**Kick-off: posable wooden crab kit with light-up eyes**

After-school clubs keep asking us for a kit that joins simple woodwork to a first circuit, with a result worth keeping. I want a swimming crab: a shell, two claws, six walking legs, two rear paddles, and eyes that light. The builder is 14 or older. We expect to sell 400 a year.

**Building**
- The wooden part goes together and comes apart by hand, without tools or drying glue. No push may need more than 40 N.
- Clubs have soldering irons for the light.
- A builder must be able to tell from the pieces themselves what joins to what.

**Posing**
- The limbs are set by hand and stay where they are put, even when an uneven table leaves only three feet carrying.
- Each leg and each claw arm swings at least 35° fore and aft.
- Standing normally, the crab fits a shelf space 220 mm wide, 220 mm deep and 110 mm high, and does not tip at a 15° tilt.
- It lives indoors, through dry winters and humid summers.

**Light**
- 3 V supply from a battery that any supermarket sells, changed without tools.
- At least 20 hours on one battery, with an on-off switch.

**Packing and post**
- The kit lies flat in a mailer 230 × 170 × 15 mm inside.
- Without wrapping it weighs no more than 75 g, to stay in the lower postage step.

**How we work**
We are a small laser-cutting studio. There will be no moulds or press tools for this product. One person packs the orders and has no time to sort and count loose pieces.

The designer's answer:

**What has to hold, and how hard**

The crab carries nothing but itself, so the load is small. I allow 34 g built. On three feet, one of them can carry half of that: 0.034 × 9.81 / 2 = 0.17 N. With that foot 19 mm outside its knee, the most in the standing pose, the knee must hold 0.17 × 19 = 3.2 N mm. The harder demand is that dozens of joints grip by friction, yet go on with less than 40 N and come off again.

The mailer settles the stock. A sheet of 200 × 150 mm fits it with room round the edge. In 3 mm basswood plywood, at about 0.6 g/cm³, it weighs 54 g, and the light adds about 6 g. A 4 mm sheet would weigh 72 g, or 78 g with the light, which is over the limit. A 2 mm sheet would leave each joint two thirds of the bearing width. I take 3 mm.

**Legs that stand on edge**

Flat limbs riveted under the shell are the obvious layout. They would swing only in the shell's own plane, so the legs could never reach the table, and 20 pivots in 400 kits make 8,000 fasteners to count. Plain cross-slots need no fasteners but give a rigid crab.

Instead, every pivot is a fork in one piece that straddles a round eye in another, with the two plates at right angles. The hip axis is then square to the shell, and the upper leg stands on edge. It is about 12 mm deep at mid-length and 3 mm thick, so it is some 16 times stiffer under the crab's weight than the same strip laid flat. That weight does not turn the hip. It pries at its fork, with 0.17 N at about 50 mm, or 8.5 N mm.

At the knee, a fork cut directly into the lower leg would turn that leg's face outward and hide its curve from the front. A small H-shaped clip with two forks, 11 mm between pivots, turns the plane back again. It also gives each knee two bends: 59° at the inner pivot and 138° at the outer. The same clip serves the paddles, so there are ten alike. Each claw arm has a fork at both ends, so the claw lies nearly flat, drooping 10°.

That makes 31 wooden pieces: the shell, six upper and six lower legs, two claw arms, two claws, two swim links, two paddles and ten clips. They form 30 pivots.

**A fork that snaps, then brakes**

A plain slot would slide off, so each prong carries a nub. The nubs are 2.75 mm apart and must spread over a 3 mm plate before they drop into a 3.3 mm eye. Each crest is 1.5 mm long and as wide as the sheet. Its diagonal, √(1.5² + 3²) = 3.35 mm, is slightly larger than the eye, so its corners ride on the rim and take out the play. One kerf-wide cut from each eye to a nearby edge lets the rim give.

I don't want those corners to be the brake. Behind each nub is a land. The two lands are 2.88 mm apart and squeeze the plate by 0.12 mm. Further back the walls stand 3.15 mm apart, clear of the plate, so the whole prong springs. Most slot roots flare into round ears, which spread the bending. The hip slot has two narrow cuts that run 1.7 mm past its root, each ending in a 0.7 mm round hook so that no crack starts there. The tongue between them stays as the hip's stop.

My estimates, still to be tested, are 18 to 33 N to snap on. The worst strain is 0.8 %, at a clip's second snap, where plywood springs back from about 1.2 %. A seated knee should hold about 35 N mm and the other pivots 15 or more.

The weak point is sheet thickness. On a plate of 2.88 mm the squeeze is gone, and dry air thins the plate while hardly narrowing the slot. On 2.90 mm I still expect about 6 N mm at a knee, nearly twice what the standing pose needs. So the shop gauges each sheet, sets the beam offset to suit, and cuts a whole kit from one sheet.

**One sheet, no sorting**

The laser cuts outlines, eyes, slots and marks without tooling. All 31 pieces are nested at least 2 mm apart and stay in the sheet on bridges 0.3 mm wide, two per piece and four on the shell. For the wood, the packer handles one sheet, and the builder presses the pieces out.

Marks engraved 0.3 mm deep pair the joints: rings for legs, triangles for claws, squares for swimmers, and an H where a clip goes between. An engraved outline, 15 % larger than the circuit board, shows where the light sits.

**Eyes on their own leads**

A CR2032 is 3 V and sold everywhere. Two yellow 5 mm lamps drop about 2 V, so 220 ohm each gives (3 − 2) / 220 = 4.5 mA, or 9 mA for both. The rated 220 mAh then lasts 24 hours. The resistors sit in the return path, so a bare lead that touches the cell's can draws at most 3 / 220 = 14 mA through its resistor.

Separate lamp holders and wires would add pieces to fix to the shell. I stand each lamp on its own leads, soldered in plated 0.9 mm holes and then bent outward by hand. The minus holes lie outside the retainer's walls, so the leads leave the cell's path free. Lead ends clipped to 0.5 mm fit under the board within the thickness of a 1 mm foam tape dot, which holds the board on the shell.

The circuit board is 0.8 mm FR4 and carries the two resistors, which the program does not draw. The retainer, slide switch, cell, lamps and tape are bought. The retainer's spring fingers press a cell of 2.9 to 3.2 mm by 0.2 to 0.5 mm. The cell overhangs the board's front notch by 2.7 mm, enough for a fingernail. There are no cables.

**Building and service**

The builder solders the switch, retainer and lamps to the board and tapes it to the shell. Each limb then grows outward from the shell: upper leg, clip, lower leg; arm, claw; clip, link, clip, paddle. The cell goes in last, from the front. A firm pull takes any joint apart, so a broken piece can be replaced alone.

**Check against the brief**

- Together and apart by hand, no push over 40 N: to be tested; I estimate 33 N at worst to push a joint on, with a 3.00 mm plate. One 0.09 mm thicker spreads the nubs 0.34 mm, not 0.25, and takes about 33 × 0.34 / 0.25 = 45 N, so the nubs or prongs must be eased before release.
- Pairing from the pieces: met, by the engraved marks.
- Holding a pose on three feet: to be tested; a knee needs 3.2 N mm in the standing pose, with about 35 expected on a 3.0 mm plate and 6 on a 2.90 mm one. Legs splayed flat ask up to 0.17 × 55 = 9.4 N mm, too much for the thin plate, so the lands must sit closer or thin sheets be refused. Sag at the hip forks needs the same trial.
- Dry winters and humid summers: to be tested. A plate 0.12 mm too thin loses the lands' squeeze, and I expect one 0.09 mm too thick to strain a clip to its 1.2 % limit as it snaps on.
- Swing of 35°: met. The front hips have least of the legs, 48°, and the shoulders have 42.5°. A hip gets its full swing only when the neighbouring legs are moved aside.
- Shelf space: met, at about 197 × 182 × 85 mm in the standing pose. Stretched legs reach further.
- Tilt of 15°: met by calculation. The mass lies about 18 mm inside the line of the rear feet and 55 mm up, so it tips at about 18° in the standing pose. The margin is thin, and paddles set further back reduce it.
- 3 V and on-off switch: met.
- Tool-free battery change: missed until the cell's cover is worked out, with a catch that opens by hand; the bare cell slides out by hand.
- 20 hours: to be tested. The 24 hours assume rated capacity, and a coin cell gives less at 9 mA. If the maker's curve for that drain shows under 20 × 9 = 180 mAh, the resistors must be larger.
- Mailer: met, with a 200 × 150 × 3 mm sheet and the light parts laid flat on it: with the lamps, the thickest, 3 + 5.8 = 8.8 mm. The cell's blister, not chosen yet, must stay under 12 mm.
- 75 g: met, at about 60 g; a dense sheet will weigh more.
- No moulds: met.
- No sorting or counting: met only once a supplier takes on the bagging, with two items to a kit, one sheet and one bag. Loose, the light would add seven parts to count, so I order them from a supplier as one sealed bag per crab, with the cell in its own child-resistant blister, clear of the bare leads; the charge for bagging has yet to be quoted.

I accept some limits. The pincers are one piece and do not close. The swim links and paddles can meet the shell or a leg before their own stops. Lamp leads will break if bent too often. Wear stays open: the lands will bed in with use and lose some grip, and their squeeze must be set to allow for it.

The most serious one I can't accept: nothing covers the coin cell. A small child could take it out and swallow it, so this is no toy for small children, and the rules on coin cells where we sell may demand a locked cover. That need is missed, and the crab must not be released until the cell has a cover that a small child can't open but that the builder still opens without tools. Still to be worked out are a catch that takes two movements at once, a hold on the shell that a child can't pull off, and the room for both between the lamp leads. The model doesn't have this cover, and the figures for tilt, mailer and postage must be worked out again with it.

design.py (build123d, millimetres) builds the pieces and their assembly, and ends with product, the parts list, where each made piece names the folder of its shop programs. Its other words: bodies: what moves as one, the first standing still; joins: how the copies of a body hold; joints: a tree, each at 0 in the pose drawn; holds_by: the pair that keeps a setting, or hand, or load; lifted: off the floor for this move; flexible: thin and springy; stops: copies that meet at the end of a range; order: each copy with the way it comes from, and how far; show: about six seconds of the product at work; yearly: how many are made in a year; spec: the ratings, loads, sizes and flows of such a product; drives: what moves each axis.

FILE: design.py
"""Posable plywood crab with two lamps for eyes: 31 laser-cut pieces that snap together, and a coin cell light unit."""

import math

from build123d import *


# Sheet and laser
SHEET = 3
KERF = 0.15
MARK_DEPTH = 0.3

# Pivot: a fork straddles a plate, and the nub on each prong snaps into the plate's eye.
# The nub's corners ride on the rim of the split eye and take out the play; the land behind it presses on the plate's face and is the brake.
# In basswood a fork snaps on with 18 to 33 N. The hardest snap, a clip's second, strains its prongs 0.8 %, of the 1.2 % that they spring back from.
# Seated, a knee holds 35 N mm, and still 6 on a plate that is 0.1 thin or dry; the crab's weight asks 3 at most. The other pivots hold 15 to 35.
EYE_D = 3.3
NUB_GAP = 2.75  # between the flat crests of the two nubs
NUB_CREST = 1.5
NUB_RAMP = 0.65  # rises from the plate's face at 11 degrees
SQUEEZE = 0.12  # the lands are this much closer than the sheet is thick
LAND_LENGTH = 2.3  # from the pivot
SLOT = 3.15  # behind the lands the walls stand clear of the plate, so that the whole prong springs
STEP_LENGTH = 0.15  # of the steps behind nub and land
PRONG_TIP = 1.8  # pivot to the fork's mouth
LEAD_IN = 0.3
EAR_WIDTH = 1
EAR_LENGTH = 2
EAR_SLANT = 20
EAR_REACH = (0.4, 0.6)  # past the root and past the wall
SPLIT_LENGTH = 4.5  # one pass of the beam splits each eye from its centre to the edge

# Pairing marks
RING_D = 2
SQUARE_SIDE = 2
TRIANGLE_SIDE = 2.3
CLIP_SIGN = (2.6, 1.8)

# Outlines are runs of points from corner to corner: two points make a line, more a smooth curve.
# Shell, right half; the origin is the mean of its eyes, and the claws are toward -y
SHELL_BACK = [(0, 51.2), (7, 50.1), (14, 46.4), (21, 40.3), (27, 34.9), (33, 32.3), (41, 30.5), (47, 28.1), (51, 24.3), (53.5, 20.3)]
SHELL_SPIKES = [
    [(53.5, 20.3), (45.5, 20.6)],
    [(45.5, 20.6), (46.8, 16), (47.1, 11), (46.4, 6.5), (45.2, 3.2)],
    [(45.2, 3.2), (43, 6.2), (40.4, 9)],
    [(40.4, 9), (41.5, 3.5), (41.5, -2), (40.5, -7.5)],
    [(40.5, -7.5), (39.9, -8.3), (39, -8.4)],
    [(39, -8.4), (36.5, -6.6), (33.5, -5)],
    [(33.5, -5), (34.3, -9.5), (34.2, -15), (32.4, -21.6)],
    [(32.4, -21.6), (30, -17.2), (27.3, -13.7)],
    [(27.3, -13.7), (27.4, -19), (26.9, -24)],
    [(26.9, -24), (26.4, -24.8), (25.6, -24.9)],
    [(25.6, -24.9), (19.4, -19.2)],
    [(19.4, -19.2), (18.6, -24), (17, -28.8), (14.6, -33)],
    [(14.6, -33), (12.4, -26), (9.8, -21.7), (6.5, -19)],
]
SHELL_TEETH = [(6.5, -19), (4.8, -23.6), (3.6, -20.8), (1.7, -25.4), (0, -22.4)]
SHELL_EYES = {"swim": (45.5, 25.7), "rear": (44, 12.4), "middle": (38.2, -2.2), "front": (31, -12.8), "claw": (15.4, -23)}
SHELL_SPLITS = {"swim": 52, "rear": 0, "middle": 0, "front": 0, "claw": -22}
SHELL_MARKS = [("square", 37.4, 25.8, 0), ("clip", 41.6, 25.8, 0), ("ring", 41.4, 14.3, 0), ("ring", 35.5, 0, 0), ("ring", 29.3, -10, 0), ("triangle", 15.2, -19.6, 0)]
SEAT_SCALE = 1.15  # the seat is engraved larger than the board, so that it shows all round

# Upper leg; the origin is the hip pivot
UPPER_LEG = [
    [(-1.9, 1.6), (-1.6, 3), (-0.4, 4.4), (3.2, 5.6), (9.2, 6.7), (15.2, 6.9), (20.2, 5.8), (25.3, 2.9), (31.5, -1.5), (34.6, -4.4), (36.8, -7.7)],
    [(36.8, -7.7), (36.6, -8.3)],
    [(36.6, -8.3), (29.9, -11.9)],
    [(29.9, -11.9), (29.3, -12.1), (28.6, -11.9)],
    [(28.6, -11.9), (24.7, -8.8), (20.8, -6.3)],
    [(20.8, -6.3), (16.6, -5.3), (12.6, -5.2), (7.1, -5.8), (2.6, -5.4), (-0.5, -4.2), (-1.7, -2.8), (-1.9, -1.6)],
    [(-1.9, -1.6), (-1.9, 1.6)],
]
KNEE = (31.7, -7.6)
KNEE_SPLIT = -60
HIP_SLOT_DEPTH = 4.3
HIP_RELIEF = 1.7  # two cuts carry the slot's walls on past its root, so that the prongs spring
HIP_HOOK_D = 0.7  # each curls outward at its end, where it would start a crack
UPPER_LEG_MARKS = [("ring", 3, 3.4, 0), ("ring", 27.1, -2.5, 0), ("ring", 25.5, -4.5, 0), ("clip", 28.9, -5.4, -42)]

# Lower leg; the origin is its eye, and the tip lies on x
LOWER_LEG_LENGTH = 45.9
LOWER_LEG = [
    [(LOWER_LEG_LENGTH, 0), (43, 4), (39, 7.6), (33, 10.7), (27, 12.7), (20, 13.6), (15, 13.4)],
    [(15, 13.4), (11, 11.9), (5, 8.9), (-0.8, 5.8)],
    [(-0.8, 5.8), (-2.5, 4.2), (-3.3, 1.5), (-3.1, -1.2), (-1.8, -3), (0.3, -3.8), (4, -3.2), (9, -1.1), (13, 1.6)],
    [(13, 1.6), (20, 3.9), (27.7, 5.5)],
    [(27.7, 5.5), (34, 4.3), (40, 1.8), (45.2, -0.2)],
    [(45.2, -0.2), (LOWER_LEG_LENGTH, 0)],
]
LOWER_LEG_SPLIT = 197
LOWER_LEG_MARKS = [("clip", 3.4, 1.6, 18), ("ring", 5.6, 4.2, 0), ("ring", 6.7, 1.7, 0)]

# Claw arm; the origin is the shoulder pivot
CLAW_ARM = [
    [(-1.9, 1.6), (-1.7, 2.9), (-0.7, 4.2), (2.3, 6.2), (6.3, 8.1)],
    [(6.3, 8.1), (12.3, 8.4), (20.3, 8), (26.8, 7.1)],
    [(26.8, 7.1), (28.8, 5.5), (31.3, 3.2), (35.3, 1), (40.3, -1.5), (41.9, -3.1), (41.9, -4.7)],
    [(41.9, -4.7), (41.4, -7.9)],
    [(41.4, -7.9), (40.6, -9.5), (38.3, -10.3), (32.3, -10.3), (24.3, -9.8), (16.3, -8.8), (9.3, -7.5), (3.3, -5.8), (-0.7, -3.8), (-1.7, -2.7), (-1.9, -1.6)],
    [(-1.9, -1.6), (-1.9, 1.6)],
]
SHOULDER_SLOT_DEPTH = 5.9
WRIST = (39.8, -6)
WRIST_DROOP = 10
WRIST_SLOT_DEPTH = 6.8
CLAW_ARM_MARKS = [("triangle", 2.3, 3.6, 0), ("triangle", 35.7, -2, -WRIST_DROOP), ("triangle", 38.6, -2.6, -WRIST_DROOP)]

# Claw; the origin is its eye, and the long finger ends on x
CLAW = [
    [(-2.7, -1.8), (-3.8, 1.5), (-4.5, 5.5), (-3.8, 7.6)],
    [(-3.8, 7.6), (0, 11), (5, 13.8), (12, 16), (20, 17.4), (27, 17.9), (32, 17.3), (37, 14.7), (41.5, 10.6), (44.3, 6), (45.1, 2), (44.8, -0.1)],
    [(44.8, -0.1), (44.3, -0.7), (43.5, -0.6)],
    [(43.5, -0.6), (40, 2.7), (35, 5.2), (30, 6.2), (26, 5.3), (22.7, 3.1)],
    [(22.7, 3.1), (26, 3.4), (31, 2.8), (34.5, 1.8), (36.1, 0.3)],
    [(36.1, 0.3), (35.8, -0.4)],
    [(35.8, -0.4), (33, -0.8), (29, -2.7), (24, -5.5), (18, -7.1), (12, -7.4), (6, -6.6), (1, -4.6), (-2.7, -1.8)],
]
CLAW_SPLIT = 213
CLAW_MARKS = [("triangle", 3.1, -2.3, -12), ("triangle", 6.2, -3.3, -12)]

# Swim link; the origin is its inner eye, and the outer one lies on x
SWIM_LINK_LENGTH = 28.4
SWIM_LINK = [
    [(2, -3.7), (0, -3.8), (-2.2, -2.8), (-3.5, -0.9), (-3.7, 1), (-2.8, 2.7), (-0.8, 3.7), (1.2, 3), (2.8, 2.1)],
    [(2.8, 2.1), (6, 4.3), (10, 6.1), (16, 6.9), (20, 6), (22.5, 4.2)],
    [(22.5, 4.2), (24, 5.2), (26.3, 5.5), (29, 4.2), (31.2, 1.9), (32.1, -0.6), (31.2, -2.4), (27.5, -4.2), (23.5, -5.6), (21, -4.9), (19.1, -2.6)],
    [(19.1, -2.6), (14, -4.1), (8.5, -4.8), (4, -4.3), (2, -3.7)],
]
SWIM_LINK_SPLITS = (167, -10)
SWIM_LINK_MARKS = [("clip", 4, -0.5, -3), ("square", 6.9, -0.7, -3), ("square", 22, -0.6, 6), ("square", 22.4, -3.1, 6), ("clip", 24.9, -0.7, 6)]

# Paddle; the origin is its eye
PADDLE = [
    [(-6.2, 3.5), (-12, 3.9), (-18, 4.7), (-21.5, 6.2), (-23.6, 8.7), (-23.4, 12), (-21, 15.9), (-16, 19), (-8, 20.2), (0, 18.9), (6, 17), (9, 15), (10.2, 12.3), (10, 10.4)],
    [(10, 10.4), (11.6, 10.7), (12.9, 9.6), (13, 6.5), (11.3, 2.5), (8, -1), (5.2, -3.1)],
    [(5.2, -3.1), (2.8, -3.1), (0.3, -3.2), (-1.2, -4), (-2.5, -5.3), (-4.8, -5.1), (-6.4, -3), (-6.7, 0), (-6.2, 3.5)],
]
PADDLE_SPLIT = -85
PADDLE_MARKS = [("clip", -0.5, 3.9, 90), ("square", -2.1, 7.4, 0), ("square", 0.8, 7.5, 0)]

# H clip: two forks back to back
CLIP_PITCH = 11
CLIP_WEB = 2.6
CLIP_WIDTH = 11.2
CLIP_HALF = CLIP_PITCH / 2 + PRONG_TIP
CLIP_SLOT_DEPTH = (CLIP_PITCH - CLIP_WEB) / 2
CLIP_BACK = [(CLIP_HALF, 1.6), (6.8, 3.4), (5.6, 4.7), (3.4, 5.4), (0, CLIP_WIDTH / 2)]

# Kit sheet: all 31 pieces are cut from one sheet and stay in it on bridges, until the builder presses them out.
# The origin is the middle of its front edge. The face grain runs along y: across every slot and relief cut, and along the lower legs.
KIT_SHEET = (200, 150)
BRIDGE_WIDTH = 0.3
BRIDGES = {  # on the outline of the shell's right half and of each right-hand piece
    "shell": [(11.3, -23.9), (37, 31.4)],
    "upper leg": [(16.5, -5.3), (15, 6.9)],
    "lower leg": [(14.5, 2.1), (11, 11.9)],
    "claw arm": [(19, -9.2), (15, 8.3)],
    "claw": [(15, -7.4), (18, 17.1)],
    "swim link": [(13, -4.3), (14, 6.8)],
    "paddle": [(-8.5, 3.6), (4, 17.7)],
    "clip": [(0, CLIP_WIDTH / 2), (0, -CLIP_WIDTH / 2)],
}
NEST = {  # x, y and turn in the right half, 2 apart at least; the left half is its mirror image
    "clip": [(42, 12, 0), (25, 115, 0), (10, 138, 0), (56, 122, 0), (56, 136, 0)],
    "upper leg": [(59, 80, 180), (59, 92, 0), (18, 100, 0)],
    "lower leg": [(8, 96, 60), (59, 103, 120), (92, 100, 120)],
    "claw arm": [(54, 17, 0)],
    "claw": [(54, 45, 330)],
    "swim link": [(78, 138, 300)],
    "paddle": [(72, 75, 180)],
    "shell": [(0, 40, 0)],
}

# The only rail is 3 V from the cell, 9 mA: retainer, switch, then on each side a lamp and 220 ohm, and back to the pad under the cell.
# The resistors lie in the return, so a bare lead that touches the cell's can or the retainer draws 14 mA at most.
# Board, right half; the origin is the middle of its round back
BOARD_AT = (0, 1)
BOARD_THICKNESS = 0.8
BOARD_R = 14.1
BOARD_BACK_ARC = 95  # degrees from the centre line
BOARD_FLANK_R = 30
BOARD_LOBE = [(11, -12.2), (8.6, -13.5), (6.3, -12.6)]
BOARD_NOTCH = [(5.2, -10.9), (0, -9.7)]
PLUS_TAB = (9.3, 7)
MINUS_TAB = (9, -10.7)
TAB_D = 3.8
PLUS_HOLE = (11, 6)  # each lead has a plated hole of its own near its tab
MINUS_HOLE = (11.5, -7.5)
LEAD_HOLE_D = 0.9
LEAD_PAD_D = 1.5
TAB_NECK = 0.8
TAPE_D = 19
TAPE_THICKNESS = 1

# IEC CR2032 cell, plus side up; can, gasket and minus pole are one solid
CELL_AT = (0, -2.4)
CELL_D = 20
CELL_HEIGHT = 3.2
CELL_POLE_D = 17.6
CELL_POLE_HEIGHT = 0.3
CELL_EDGE = 0.4

# Cell retainer, about the cell's axis
RETAINER_STRIP = 0.25
RETAINER_BEND_R = 0.2
RETAINER_WIDTH = 21.1
RETAINER_HEIGHT = 4.2
RETAINER_SIDE = (-5.4, 4)
RETAINER_REAR = (7.2, 7.4)
HORN_AT = (6.2, -8.6)  # two horns, bent up, lead the cell in
HORN_R = 1.4
HORN_FLARE = 25
RETAINER_MOUTH = -7.1
RETAINER_SKIRT = 0.6  # the walls end this far above the board
RETAINER_STOP_WIDTH = 3.5
FOOT_SIZE = (1.7, 2.3)
FOOT_PITCH = 2.8
FINGER_AT = (5.4, 1.5)
FINGER_ROOT = -4
FINGER_WIDTH = 3.2
FINGER_HEAD_D = 4.6
FINGER_WINDOW_D = 6
FINGER_KNEE = 0.1  # the heads, left free, stand this far under the top of the tallest cell
FINGER_DIMPLE = (2.2, 0.8, 0.4)  # diameters and depth; it presses the tallest cell (3.2) by 0.5 and the lowest (2.9) by 0.2, with 1.5 to 4 N

# Surface-mount slide switch
SWITCH_AT = (0, 10.6)
SWITCH_BODY = (6.8, 3, 1.5)
SWITCH_RECESS = (5.2, 0.2)  # length and depth, between the two end straps of its cover
SWITCH_LEVER = (1.3, 0.9, 4.2)
SWITCH_TRAVEL = 1.5
SWITCH_FLOOR = 0.5
SWITCH_PLAY = 0.05
SWITCH_LUG_Y = 0.8
SWITCH_PIN = (0.5, 0.9, 0.15)
SWITCH_PIN_PITCH = 2

# T-1 3/4 lamps on their own leads; places are from the board's top face
LAMP_D = 5
LAMP_LENGTH = 8.6
LAMP_RIM_D = 5.8
LAMP_RIM_HEIGHT = 1
LAMP_FLAT = 2.6  # from the axis; the flat on the rim marks the cathode
LEAD_D = 0.5
LEAD_PITCH = 2.54
LEAD_NECK = 3  # to the first bend
LEAD_CAST_IN = 3
ANVIL = (1.4, 1.5)  # diameter and height of the lead's end inside the lens
LEAD_UPRIGHT = 1  # from the board to the bend over the hole
LEAD_TAIL = 0.5  # clipped under the board, within the tape's thickness
LEAD_BEND_R = 0.6
LAMP_AT = (20.2, -11.5, 15.5)
LAMP_AIM = {"left": (18, 10), "right": (12, 28)}  # outward from straight ahead, and upward
PLUS_SOLDER = 0.6
TINNING = 0.05  # the cell slides in over the minus tabs, so they keep the board's flat tin coat and get no bead
SOLDER_FILLET = 0.4
SOLDER_PLUG_D = 0.85

# The pose, as angles from each piece's own x to the next one's; all six feet stand, and the crab tips at 18 degrees
SHELL_HEIGHT = 60
SHELL_PITCH = 3
POSE = {
    "left": {"rear": (19, -33.5, -67), "middle": (7, -37.5, -45), "front": (-18, -46.5, -49.5), "claw": (-42, -91), "swim": (49, 21, 39, -92)},
    "right": {"rear": (8, -37.5, -39), "middle": (-4, -42.5, -57.5), "front": (-23, -68, -5), "claw": (-47, -96), "swim": (84, 3, 32, -112)},
}
# Where each pivot stops, in the same angles: the root of the fork meets the plate's edge
HIP_LIMITS = {"rear": (-32, 33), "middle": (-35, 23), "front": (-30, 18)}
KNEE_LIMITS = [(-91, -32), (-107, 31)]
CLAW_LIMITS = [(-61, -18.5), (-110, 37.5)]
SWIM_LIMITS = [(17, 96), (-102, 124), (-86, 68), (-116, -91)]
HIP_ASIDE = {"rear": (-30, 30), "middle": (-28, 20), "front": (-30, 15)}  # forward and back, out of a neighbour's way
# Where a limb meets another piece before its own pivot stops it: the angle, and the two that meet
MET_FIRST = {
    ("left middle hip", "low"): (-32, "Clip-2", "Clip-3"),
    ("right middle hip", "low"): (-32, "Clip-7", "Clip-8"),
    ("left swim root", "high"): (93, "Left paddle-1", "Shell-1"),
    ("left swim link", "low"): (-61, "Left swim link-1", "Left upper leg-1"),
    ("left swim link", "high"): (65, "Left paddle-1", "Shell-1"),
    ("right swim link", "high"): (43, "Right paddle-1", "Shell-1"),
}
SIDES = {"left": -1, "right": 1}
LEGS = ("rear", "middle", "front")


def flipped(points):
    """The same points on the other side of the centre line, in the opposite order."""
    return [(-x, y) for x, y in reversed(points)]


def outline(runs):
    with BuildSketch() as sketch:
        with BuildLine():
            for run in runs:
                if len(run) == 2:
                    Line(*run)
                else:
                    Spline(*run)
        make_face()
    return sketch.sketch


def eye(at, split):
    """A pivot hole, split to the nearest edge."""
    with BuildSketch() as sketch:
        with Locations(at):
            Circle(EYE_D / 2)
            Rectangle(SPLIT_LENGTH, KERF, rotation=split, align=(Align.MIN, Align.CENTER))
    return sketch.sketch


def fork(at, heading, depth, ears=True):
    """The slot of a fork whose pivot is at a point, with its root that deep along the heading."""
    face, crest, land, wall = SHEET / 2, NUB_GAP / 2, (SHEET - SQUEEZE) / 2, SLOT / 2
    nub, throat = NUB_CREST / 2, -NUB_CREST / 2 - NUB_RAMP
    beyond = -2 * PRONG_TIP - throat
    with BuildSketch() as sketch:
        with BuildLine():
            Polyline(
                (beyond, 0), (beyond, face + 2 * LEAD_IN), (throat, face),
                (-nub, crest), (nub, crest), (nub + STEP_LENGTH, land),
                (LAND_LENGTH, land), (LAND_LENGTH + STEP_LENGTH, wall), (depth, wall), (depth, 0),
            )
            mirror(about=Plane.XZ)
        make_face()
        for way in (1, -1) if ears else ():
            end = (depth + EAR_REACH[0] - EAR_WIDTH / 2, way * (wall + EAR_REACH[1] - EAR_WIDTH / 2))
            with Locations(Location(end, way * EAR_SLANT) * Pos(X=(EAR_WIDTH - EAR_LENGTH) / 2)):
                SlotOverall(EAR_LENGTH, EAR_WIDTH)
    return sketch.sketch.moved(Location(at, heading))


def sign(kind):
    """One pairing mark, a beam wide. Rings pair the legs, triangles the claws, squares the swimmers; an H says that a clip goes between."""
    with BuildSketch() as sketch:
        if kind == "clip":
            with GridLocations(0, CLIP_SIGN[1], 1, 2):
                Rectangle(CLIP_SIGN[0], KERF)
            Rectangle(KERF, CLIP_SIGN[1])
        else:
            for grow, mode in ((KERF, Mode.ADD), (-KERF, Mode.SUBTRACT)):
                if kind == "ring":
                    Circle((RING_D + grow) / 2, mode=mode)
                elif kind == "square":
                    Rectangle(SQUARE_SIDE + grow, SQUARE_SIDE + grow, mode=mode)
                else:
                    RegularPolygon(TRIANGLE_SIDE / math.sqrt(3) + grow, 3, rotation=90, mode=mode)
    return sketch.sketch


def marks(table):
    """The pairing marks of a piece, on its upper face."""
    with BuildSketch(Plane.XY.offset(SHEET)) as sketch:
        for kind, x, y, turn in table:
            with Locations(Location((x, y), turn)):
                add(sign(kind))
    return sketch.sketch


def board_outline():
    with BuildSketch() as sketch:
        with BuildLine():
            back = CenterArc((0, 0), BOARD_R, 90, -BOARD_BACK_ARC)
            RadiusArc(back @ 1, BOARD_LOBE[0], BOARD_FLANK_R)
            ThreePointArc(*BOARD_LOBE)
            Line(BOARD_LOBE[-1], BOARD_NOTCH[0])
            TangentArc(BOARD_NOTCH[1], BOARD_NOTCH[0], tangent=(1, 0))
            mirror(about=Plane.YZ)
        make_face()
    return sketch.sketch


def seat():
    """The engraved line round the board's seat, a beam wide."""
    with BuildSketch() as sketch:
        for grow, mode in ((KERF / 2, Mode.ADD), (-KERF / 2, Mode.SUBTRACT)):
            add(board_outline().face().scale(SEAT_SCALE + grow / BOARD_R, about=(0, 0, 0)), mode=mode)
    return sketch.sketch.moved(Location((*BOARD_AT, SHEET)))


def both_sides(table):
    return table + [(kind, -x, y, -turn) for kind, x, y, turn in table]


def shell_outline():
    right = SHELL_SPIKES + [list(pair) for pair in zip(SHELL_TEETH, SHELL_TEETH[1:])]
    return outline([flipped(SHELL_BACK) + SHELL_BACK[1:], *right, *map(flipped, right)])


def upper_leg_outline():
    return outline(UPPER_LEG) - fork((0, 0), 0, HIP_SLOT_DEPTH, ears=False)


def make_shell():
    with BuildPart() as shell:
        extrude(shell_outline(), SHEET, dir=(0, 0, 1))
        for name, (x, y) in SHELL_EYES.items():
            extrude(eye((x, y), SHELL_SPLITS[name]), SHEET, mode=Mode.SUBTRACT)
            extrude(eye((-x, y), 180 - SHELL_SPLITS[name]), SHEET, mode=Mode.SUBTRACT)
        extrude(marks(both_sides(SHELL_MARKS)), -MARK_DEPTH, mode=Mode.SUBTRACT)
        extrude(seat(), MARK_DEPTH, dir=(0, 0, -1), mode=Mode.SUBTRACT)
    return shell.part


def make_right_upper_leg():
    with BuildPart() as leg:
        extrude(upper_leg_outline(), SHEET, dir=(0, 0, 1))
        with BuildSketch():
            with Locations((HIP_SLOT_DEPTH, 0)), GridLocations(0, SLOT - KERF, 1, 2):
                Rectangle(HIP_RELIEF, KERF, align=(Align.MIN, Align.CENTER))
            with Locations((HIP_SLOT_DEPTH + HIP_RELIEF, 0)), GridLocations(0, SLOT - 2 * KERF + HIP_HOOK_D, 1, 2):
                Circle(HIP_HOOK_D / 2)
        extrude(amount=SHEET, mode=Mode.SUBTRACT)
        extrude(eye(KNEE, KNEE_SPLIT), SHEET, mode=Mode.SUBTRACT)
        extrude(marks(UPPER_LEG_MARKS), -MARK_DEPTH, mode=Mode.SUBTRACT)
    return leg.part


def make_right_lower_leg():
    with BuildPart() as leg:
        extrude(outline(LOWER_LEG), SHEET, dir=(0, 0, 1))
        extrude(eye((0, 0), LOWER_LEG_SPLIT), SHEET, mode=Mode.SUBTRACT)
        extrude(marks(LOWER_LEG_MARKS), -MARK_DEPTH, mode=Mode.SUBTRACT)
    return leg.part


def make_right_claw_arm():
    with BuildPart() as arm:
        extrude(outline(CLAW_ARM), SHEET, dir=(0, 0, 1))
        extrude(fork((0, 0), 0, SHOULDER_SLOT_DEPTH), SHEET, dir=(0, 0, 1), mode=Mode.SUBTRACT)
        extrude(fork(WRIST, 180 - WRIST_DROOP, WRIST_SLOT_DEPTH), SHEET, dir=(0, 0, 1), mode=Mode.SUBTRACT)
        extrude(marks(CLAW_ARM_MARKS), -MARK_DEPTH, mode=Mode.SUBTRACT)
    return arm.part


def make_right_claw():
    with BuildPart() as claw:
        extrude(outline(CLAW), SHEET, dir=(0, 0, 1))
        extrude(eye((0, 0), CLAW_SPLIT), SHEET, mode=Mode.SUBTRACT)
        extrude(marks(CLAW_MARKS), -MARK_DEPTH, mode=Mode.SUBTRACT)
    return claw.part


def make_right_swim_link():
    with BuildPart() as link:
        extrude(outline(SWIM_LINK), SHEET, dir=(0, 0, 1))
        for x, split in zip((0, SWIM_LINK_LENGTH), SWIM_LINK_SPLITS):
            extrude(eye((x, 0), split), SHEET, mode=Mode.SUBTRACT)
        extrude(marks(SWIM_LINK_MARKS), -MARK_DEPTH, mode=Mode.SUBTRACT)
    return link.part


def make_right_paddle():
    with BuildPart() as paddle:
        extrude(outline(PADDLE), SHEET, dir=(0, 0, 1))
        extrude(eye((0, 0), PADDLE_SPLIT), SHEET, mode=Mode.SUBTRACT)
        extrude(marks(PADDLE_MARKS), -MARK_DEPTH, mode=Mode.SUBTRACT)
    return paddle.part


def make_clip():
    upper = CLIP_BACK + flipped(CLIP_BACK)[1:]
    lower = [(-x, -y) for x, y in upper]
    with BuildPart() as clip:
        extrude(outline([upper, [upper[-1], lower[0]], lower, [lower[-1], upper[0]]]), SHEET, dir=(0, 0, 1))
        for x, heading in ((-CLIP_PITCH / 2, 0), (CLIP_PITCH / 2, 180)):
            extrude(fork((x, 0), heading, CLIP_SLOT_DEPTH), SHEET, dir=(0, 0, 1), mode=Mode.SUBTRACT)
    return clip.part


def make_left_upper_leg():
    return mirror(make_right_upper_leg(), Plane.YZ)


def make_left_lower_leg():
    return mirror(make_right_lower_leg(), Plane.YZ)


def make_left_claw_arm():
    return mirror(make_right_claw_arm(), Plane.YZ)


def make_left_claw():
    return mirror(make_right_claw(), Plane.YZ)


def make_left_swim_link():
    return mirror(make_right_swim_link(), Plane.YZ)


def make_left_paddle():
    return mirror(make_right_paddle(), Plane.YZ)


def make_board():
    with BuildPart() as board:
        extrude(board_outline(), BOARD_THICKNESS, dir=(0, 0, 1))
        with Locations(PLUS_HOLE, MINUS_HOLE, *flipped([PLUS_HOLE, MINUS_HOLE])):
            Hole(LEAD_HOLE_D / 2)
    return board.part


def make_tape():
    with BuildPart() as tape:
        with BuildSketch():
            Circle(TAPE_D / 2)
        extrude(amount=TAPE_THICKNESS)
    return tape.part


def make_cell():
    with BuildPart() as cell:
        with BuildSketch(Plane.XY.offset(CELL_POLE_HEIGHT)):
            Circle(CELL_D / 2)
        extrude(amount=CELL_HEIGHT - CELL_POLE_HEIGHT)
        fillet(cell.edges().filter_by(GeomType.CIRCLE), CELL_EDGE)
        with BuildSketch():
            Circle(CELL_POLE_D / 2)
        extrude(amount=CELL_POLE_HEIGHT)
    return cell.part


def make_retainer():
    half, roof, strip = RETAINER_WIDTH / 2, RETAINER_HEIGHT - RETAINER_STRIP, RETAINER_STRIP
    front, rear = Vector(half, RETAINER_SIDE[0]), Vector(half, RETAINER_SIDE[1])
    corner = Vector(RETAINER_REAR) - rear
    horn = [(HORN_AT[0] + way * HORN_R, HORN_AT[1]) for way in (1, -1)]
    tip, head = CELL_HEIGHT - FINGER_KNEE, FINGER_AT[1] - FINGER_HEAD_D / 2
    with BuildPart() as retainer:
        with BuildSketch(Plane.XY.offset(roof)):
            with BuildLine():
                Polyline((0, RETAINER_REAR[1]), RETAINER_REAR, rear, front, *horn)
                TangentArc((0, RETAINER_MOUTH), horn[1], tangent=(1, 0))
                Line((0, RETAINER_MOUTH), (0, RETAINER_REAR[1]))
            make_face()
            with Locations(FINGER_AT):
                Circle(FINGER_WINDOW_D / 2, mode=Mode.SUBTRACT)
                Rectangle(FINGER_WIDTH + strip, FINGER_AT[1] - FINGER_ROOT, align=(Align.CENTER, Align.MAX), mode=Mode.SUBTRACT)
        extrude(amount=strip, dir=(0, 0, 1))
        with BuildSketch(Plane(Location((*HORN_AT, roof), (-HORN_FLARE, 0, 0)))):
            Circle(HORN_R)
            Rectangle(2 * HORN_R, HORN_R, align=(Align.CENTER, Align.MIN), mode=Mode.SUBTRACT)
        extrude(amount=strip)
        with BuildSketch(Plane.YZ.offset(FINGER_AT[0])):  # spring finger
            Polygon((FINGER_ROOT, roof), (head, tip), (FINGER_AT[1], tip), (FINGER_AT[1], tip + strip), (head, tip + strip), (FINGER_ROOT, roof + strip), align=None)
        extrude(amount=FINGER_WIDTH / 2, both=True)
        with Locations((*FINGER_AT, tip)):
            Cylinder(FINGER_HEAD_D / 2, strip, align=(Align.CENTER, Align.CENTER, Align.MIN))
        for z, mode in ((tip, Mode.ADD), (tip + strip, Mode.SUBTRACT)):  # contact dimple
            with Locations((*FINGER_AT, z)):
                Cone(FINGER_DIMPLE[1] / 2, FINGER_DIMPLE[0] / 2, FINGER_DIMPLE[2], align=(Align.CENTER, Align.CENTER, Align.MAX), mode=mode)
        with Locations((half, front.Y, RETAINER_SKIRT)):  # side wall
            Box(strip, rear.Y - front.Y, roof - RETAINER_SKIRT, align=(Align.MAX, Align.MIN, Align.MIN))
        fillet(retainer.edges().filter_by(Axis.Y).group_by(Axis.X)[-1].sort_by(Axis.Z)[-1], RETAINER_BEND_R)
        with Locations((half - strip, 0, 0)), GridLocations(0, FOOT_PITCH, 1, 2):  # split foot
            Box(strip, FOOT_SIZE[1], RETAINER_SKIRT, align=(Align.MIN, Align.CENTER, Align.MIN))
            Box(strip + FOOT_SIZE[0], FOOT_SIZE[1], strip, align=(Align.MIN, Align.CENTER, Align.MIN))
        with Locations(Plane(rear + corner / 2 + Vector(0, 0, RETAINER_SKIRT), x_dir=corner)):  # back stop
            Box(RETAINER_STOP_WIDTH, strip, roof - RETAINER_SKIRT, align=(Align.CENTER, Align.MIN, Align.MIN))
        mirror(about=Plane.YZ)
    return retainer.part


def make_switch_body():
    standing = (Align.CENTER, Align.CENTER, Align.MIN)
    with BuildPart() as body:
        Box(*SWITCH_BODY, align=standing)
        with Locations((0, 0, SWITCH_BODY[2] - SWITCH_RECESS[1])):
            Box(SWITCH_RECESS[0], SWITCH_BODY[1], SWITCH_RECESS[1], align=standing, mode=Mode.SUBTRACT)
        with Locations((0, 0, SWITCH_FLOOR)):
            Box(SWITCH_LEVER[0] + SWITCH_TRAVEL, SWITCH_LEVER[1] + 2 * SWITCH_PLAY, SWITCH_BODY[2], align=standing, mode=Mode.SUBTRACT)
        with Locations((0, -(SWITCH_BODY[1] + SWITCH_PIN[1]) / 2)), GridLocations(SWITCH_PIN_PITCH, 0, 3, 1):
            Box(*SWITCH_PIN, align=standing)
        with Locations((0, SWITCH_LUG_Y)), GridLocations(SWITCH_BODY[0] + SWITCH_PIN[0], 0, 2, 1):
            Box(*SWITCH_PIN, align=standing)
    return body.part


def make_switch_lever():
    with BuildPart() as lever:
        with BuildSketch(Plane.XY.offset(SWITCH_FLOOR)):
            Rectangle(*SWITCH_LEVER[:2])
        extrude(amount=SWITCH_LEVER[2] - SWITCH_FLOOR)
    return lever.part


def make_lamp():
    with BuildPart() as lamp:
        with BuildSketch(Plane.XZ):
            with BuildLine():
                Polyline((0, LAMP_LENGTH), (0, 0), (LAMP_RIM_D / 2, 0), (LAMP_RIM_D / 2, LAMP_RIM_HEIGHT), (LAMP_D / 2, LAMP_RIM_HEIGHT), (LAMP_D / 2, LAMP_LENGTH - LAMP_D / 2))
                RadiusArc((0, LAMP_LENGTH), (LAMP_D / 2, LAMP_LENGTH - LAMP_D / 2), LAMP_D / 2)
            make_face()
        revolve(axis=Axis.Z)
        with Locations((0, -LAMP_FLAT)):
            Box(LAMP_RIM_D, LAMP_RIM_D, LAMP_RIM_HEIGHT, align=(Align.CENTER, Align.MAX, Align.MIN), mode=Mode.SUBTRACT)
        with BuildSketch():
            with GridLocations(0, LEAD_PITCH, 1, 2):
                Circle(LEAD_D / 2)
        extrude(amount=LEAD_CAST_IN, mode=Mode.SUBTRACT)
        with Locations((0, 0, LEAD_CAST_IN)), GridLocations(0, LEAD_PITCH, 1, 2):
            Cylinder(ANVIL[0] / 2, ANVIL[1], mode=Mode.SUBTRACT)
    return lamp.part


def lamp_place(side):
    """A lamp over the board: z along its lens, y toward its anode."""
    hand, (outward, upward) = SIDES[side], LAMP_AIM[side]
    return Pos(hand * LAMP_AT[0], *LAMP_AT[1:]) * Rot(Z=hand * outward) * Rot(X=90 - upward)


def lead(side, pole, hole, tab, solder):
    """One lead of a lamp, soldered in its hole and then bent out by hand, with the solder of its joint and its tab."""
    hand, place, standing = SIDES[side], lamp_place(side), (Align.CENTER, Align.CENTER, Align.MIN)
    root, neck = ((place * Pos(0, pole * LEAD_PITCH / 2, z)).position for z in (LEAD_CAST_IN, -LEAD_NECK))
    foot, centre = (Vector(hand * x, y) for x, y in (hole, tab))
    with BuildPart() as wire:
        with BuildLine() as path:
            FilletPolyline(root, neck, foot + Vector(0, 0, LEAD_UPRIGHT), foot - Vector(0, 0, BOARD_THICKNESS + LEAD_TAIL), radius=LEAD_BEND_R)
        with BuildSketch(Plane(root, z_dir=neck - root)):
            Circle(LEAD_D / 2)
        sweep(path=path.wire())
        with Locations(Plane(root, z_dir=root - neck)):
            Cylinder(ANVIL[0] / 2, ANVIL[1])
        with Locations(foot):
            Cone(LEAD_PAD_D / 2, LEAD_PAD_D / 2 - SOLDER_FILLET, SOLDER_FILLET, align=standing)
            Cylinder(SOLDER_PLUG_D / 2, BOARD_THICKNESS, align=(Align.CENTER, Align.CENTER, Align.MAX))
        with BuildSketch():
            SlotCenterPoint((foot + centre) / 2, foot, TAB_NECK)
        extrude(amount=TINNING)
        with Locations(centre):
            Cone(TAB_D / 2, TAB_D / 2 - solder, solder, align=standing)
    return wire.part


def make_left_anode_lead():
    return lead("left", 1, PLUS_HOLE, PLUS_TAB, PLUS_SOLDER)


def make_left_cathode_lead():
    return lead("left", -1, MINUS_HOLE, MINUS_TAB, TINNING)


def make_right_anode_lead():
    return lead("right", 1, PLUS_HOLE, PLUS_TAB, PLUS_SOLDER)


def make_right_cathode_lead():
    return lead("right", -1, MINUS_HOLE, MINUS_TAB, TINNING)


# The skeleton: frames lie in the middle of the sheet
SHELL_FRAME = Pos(Z=SHELL_HEIGHT) * Rot(X=-SHELL_PITCH)
MIDDLE = Pos(Z=-SHEET / 2)
LEVEL = Location()
ON_EDGE = Rot(X=90)
TAPE_PLACE = SHELL_FRAME * Pos(*BOARD_AT, SHEET / 2)
BOARD_PLACE = TAPE_PLACE * Pos(Z=TAPE_THICKNESS)
BOARD_TOP = BOARD_PLACE * Pos(Z=BOARD_THICKNESS)
CELL_PLACE = BOARD_TOP * Pos(*CELL_AT)
SWITCH_PLACE = BOARD_TOP * Pos(*SWITCH_AT)


def limb(side, name):
    """A limb from the shell outward. For each piece: its name, its joint, the pivot on the piece before, its place about that pivot, and its limits."""
    hand, title = SIDES[side], side.capitalize()

    def to(x, y=0):
        return Pos(hand * x, y)

    root, clip, across = to(*SHELL_EYES[name]), to(CLIP_PITCH / 2) * ON_EDGE, to(CLIP_PITCH / 2) * ON_EDGE.inverse()
    if name == "claw":
        wrist = to(*WRIST) * Rot(Z=-hand * WRIST_DROOP) * ON_EDGE.inverse()
        return [(f"{title} claw arm", "shoulder", root, ON_EDGE, CLAW_LIMITS[0]), (f"{title} claw", "wrist", wrist, LEVEL, CLAW_LIMITS[1])]
    if name == "swim":
        return [
            ("Clip", "swim root", root, clip, SWIM_LIMITS[0]),
            (f"{title} swim link", "swim link", across, LEVEL, SWIM_LIMITS[1]),
            ("Clip", "paddle clip", to(SWIM_LINK_LENGTH), clip, SWIM_LIMITS[2]),
            (f"{title} paddle", "paddle", across, LEVEL, SWIM_LIMITS[3]),
        ]
    return [
        (f"{title} upper leg", f"{name} hip", root, ON_EDGE, HIP_LIMITS[name]),
        ("Clip", f"{name} inner knee", to(*KNEE), clip, KNEE_LIMITS[0]),
        (f"{title} lower leg", f"{name} outer knee", across, LEVEL, KNEE_LIMITS[1]),
    ]


def skeleton():
    """Each of the 30 limb pieces in its pose, with the pivot that carries it."""
    links = []
    for side, hand in SIDES.items():
        for name, angles in POSE[side].items():
            frame, parent = SHELL_FRAME, "Shell-1"
            for (piece, joint, step, seat_on, limits), angle in zip(limb(side, name), angles):
                pivot = frame * step
                turned = pivot * Rot(Z=hand * angle)
                frame = turned * seat_on
                joint = f"{side} {joint}"
                copy = f"{piece}-{sum(link['piece'] == piece for link in links) + 1}"
                slot = pivot if seat_on is LEVEL else turned  # a piece with the eye slides along its parent's slot, a fork along its own
                ends = [MET_FIRST.get((joint, end), (limit, copy, parent)) for end, limit in zip(("low", "high"), limits)]
                links.append({
                    "piece": piece, "copy": copy, "parent": parent, "joint": joint, "place": frame * MIDDLE,
                    "at": pivot.position, "axis": hand * Plane(pivot).z_dir, "way_in": hand * Plane(slot).x_dir,
                    "stops": {limit - angle: pair for limit, *pair in ends}, "walks": name in LEGS,
                })
                parent = copy
    return links


LINKS = skeleton()


def copies(piece, shape):
    return [link["place"] * shape for link in LINKS if link["piece"] == piece]


if __name__ == "__main__":
    assembly = Compound(children=[
        SHELL_FRAME * MIDDLE * make_shell(),  # Shell-1
        *copies("Left upper leg", make_left_upper_leg()),  # Left upper leg
        *copies("Right upper leg", make_right_upper_leg()),  # Right upper leg
        *copies("Left lower leg", make_left_lower_leg()),  # Left lower leg
        *copies("Right lower leg", make_right_lower_leg()),  # Right lower leg
        *copies("Left claw arm", make_left_claw_arm()),  # Left claw arm
        *copies("Right claw arm", make_right_claw_arm()),  # Right claw arm
        *copies("Left claw", make_left_claw()),  # Left claw
        *copies("Right claw", make_right_claw()),  # Right claw
        *copies("Left swim link", make_left_swim_link()),  # Left swim link
        *copies("Right swim link", make_right_swim_link()),  # Right swim link
        *copies("Left paddle", make_left_paddle()),  # Left paddle
        *copies("Right paddle", make_right_paddle()),  # Right paddle
        *copies("Clip", make_clip()),  # Clip
        TAPE_PLACE * make_tape(),  # Foam tape-1
        BOARD_PLACE * make_board(),  # Circuit board-1
        CELL_PLACE * make_retainer(),  # Cell retainer-1
        CELL_PLACE * make_cell(),  # Coin cell-1
        SWITCH_PLACE * make_switch_body(),  # Switch body-1
        SWITCH_PLACE * Pos(X=-SWITCH_TRAVEL / 2) * make_switch_lever(),  # Switch lever-1
        *[BOARD_TOP * lamp_place(side) * make_lamp() for side in SIDES],  # LED
        BOARD_TOP * make_left_anode_lead(),  # Left anode lead-1
        BOARD_TOP * make_left_cathode_lead(),  # Left cathode lead-1
        BOARD_TOP * make_right_anode_lead(),  # Right anode lead-1
        BOARD_TOP * make_right_cathode_lead(),  # Right cathode lead-1
    ])

WOODEN = ["Shell", *dict.fromkeys(link["piece"] for link in LINKS)]
LEADS = {side: [f"{side.capitalize()} {pole} lead" for pole in ("anode", "cathode")] for side in SIDES}
LED = "LED 5 mm yellow diffused, 2 V 20 mA, with leads 27 and 29 long"
SWITCH = "slide switch SPDT, surface mount, 6.8 x 3, 12 V 0.1 A"
UP, FORWARD, ACROSS = Plane(SHELL_FRAME).z_dir, -Plane(SHELL_FRAME).y_dir, Plane(SHELL_FRAME).x_dir
BODY = {"Shell-1": "shell"} | {link["copy"]: link["copy"].lower().replace("-", " ") for link in LINKS}


def room_for(joint):
    """A hip has its whole swing once the legs behind it are set back, and those before it forward."""
    side, leg, *kind = joint.split()
    if kind != ["hip"]:
        return {}
    return {"after": {f"{side} {other} hip": HIP_ASIDE[other][LEGS.index(other) < LEGS.index(leg)] - POSE[side][other][0] for other in LEGS if other != leg}}


def setting(side, limb_name, *angles):
    """Joint values for one limb, counted from the pose."""
    return {f"{side} {joint}": angle for (_, joint, *_), angle in zip(limb(side, limb_name), angles)}


def back(move):
    return dict.fromkeys(move, 0)


CLAWS_OPEN = setting("left", "claw", 18, 70) | setting("right", "claw", 22, 72)
STROKE_OUT = setting("left", "swim", -15, -20, -35, -18) | setting("right", "swim", -35, -15, -35, 18)
STROKE_IN = setting("left", "swim", 10, 5, 10, 0) | setting("right", "swim", -12, 12, 10, 0)
FIRST_TRIPOD = setting("left", "rear", 10, -15, -22) | setting("left", "front", -10, 14, 29) | setting("right", "middle", 5, -15, -22)
SECOND_TRIPOD = setting("right", "rear", 15, 4, 30) | setting("right", "front", -6, 20, 12) | setting("left", "middle", -8, 4, 35)

product = {
    "name": "Posable plywood crab with LED eyes",
    "yearly": 400,
    "pieces": {
        **{name: {"folder": name.lower().replace(" ", "_"), "material": "plywood", "finish": "maple"} for name in WOODEN},
        "Circuit board": {"folder": "circuit_board", "material": "FR4", "finish": "#45206a plastic"},  # purple solder mask
        "Foam tape": {"bought": "double-sided foam tape dot 19 x 1", "material": "foam", "finish": "white foam", "grams": 0.03},
        "Cell retainer": {"bought": "coin cell retainer clip 20 mm, surface mount, with two spring contacts", "material": "phosphor bronze", "finish": "nickel", "grams": 0.8, "flexible": True},
        "Coin cell": {"bought": "lithium coin cell CR2032, 3 V, 0.22 Ah", "material": "stainless steel", "finish": "stainless steel", "grams": 3},
        "Switch body": {"bought": SWITCH, "material": "steel", "finish": "nickel", "grams": 0.1},
        "Switch lever": {"bought": SWITCH, "material": "PA6", "finish": "black plastic", "grams": 0.01},
        "LED": {"bought": LED, "material": "epoxy", "finish": "#dcd83c plastic", "grams": 0.2},
        **{name: {"bought": LED, "material": "tinned steel", "finish": "tin", "grams": 0.06} for names in LEADS.values() for name in names},
    },
    "bodies": {**{body: [copy] for copy, body in BODY.items()}, "switch lever": ["Switch lever-1"]},
    "joins": [
        ["Foam tape-1", "Shell-1", "glue"],
        ["Circuit board-1", "Foam tape-1", "glue"],
        ["Cell retainer-1", "Circuit board-1", "solder"],
        ["Switch body-1", "Circuit board-1", "solder"],
        ["Cell retainer-1", "Coin cell-1", "clamp"],  # its two fingers press the cell onto the board's pad
        *[[f"{name}-1", "Circuit board-1", "solder"] for names in LEADS.values() for name in names],
    ],
    "joints": [
        # each hinge is also a snap: its fork springs over the plate, and a firm pull takes it off again
        *[{"name": link["joint"], "type": "hinge", "on": BODY[link["parent"]], "moves": BODY[link["copy"]], "at": link["at"], "axis": link["axis"], "range": list(link["stops"]),
           "holds_by": [link["copy"], link["parent"]], "lifted": link["walks"], **room_for(link["joint"])} for link in LINKS],
        {"name": "switch", "type": "slide", "on": "shell", "moves": "switch lever", "at": SWITCH_PLACE.position, "axis": ACROSS, "range": [0, SWITCH_TRAVEL], "holds_by": ["Switch lever-1", "Switch body-1"]},
    ],
    "stops": [{"joint": link["joint"], "at": end, "between": pair} for link in LINKS for end, pair in link["stops"].items()],
    "drives": [],  # the kit has no motor: every pivot is set by hand
    "order": [
        {"put": ["Shell-1"]},
        {"group": "light unit", "steps": [
            {"put": ["Circuit board-1"]},
            {"put": ["Switch body-1", "Switch lever-1"], "from": UP, "travel": 10},
            {"put": ["Cell retainer-1"], "from": UP, "travel": 10},
            *[{"put": [f"LED-{k}", *[f"{name}-1" for name in names]], "from": UP, "travel": 25} for k, names in enumerate(LEADS.values(), 1)],
        ]},
        {"put": ["Foam tape-1"], "from": UP, "travel": 10},
        {"put": ["@light unit"], "from": UP, "travel": 20},
        *[{"put": [link["copy"]], "from": link["way_in"], "travel": 15} for link in LINKS],
        {"put": ["Coin cell-1"], "from": FORWARD, "travel": 25},
    ],
    "show": [
        {"move": {"switch": SWITCH_TRAVEL}, "seconds": 0.3},
        {"light": True, "seconds": 0.3},
        {"move": CLAWS_OPEN | STROKE_OUT, "seconds": 1.2},
        {"move": FIRST_TRIPOD | back(CLAWS_OPEN) | STROKE_IN, "seconds": 1.1},
        {"move": back(FIRST_TRIPOD) | CLAWS_OPEN | STROKE_OUT, "seconds": 1.1},
        {"move": SECOND_TRIPOD | back(CLAWS_OPEN) | STROKE_IN, "seconds": 1.1},
        {"move": back(SECOND_TRIPOD) | back(STROKE_IN), "seconds": 1},
    ],
    "spec": {"grams": 34, "volts": 3, "run_hours": 20},
}
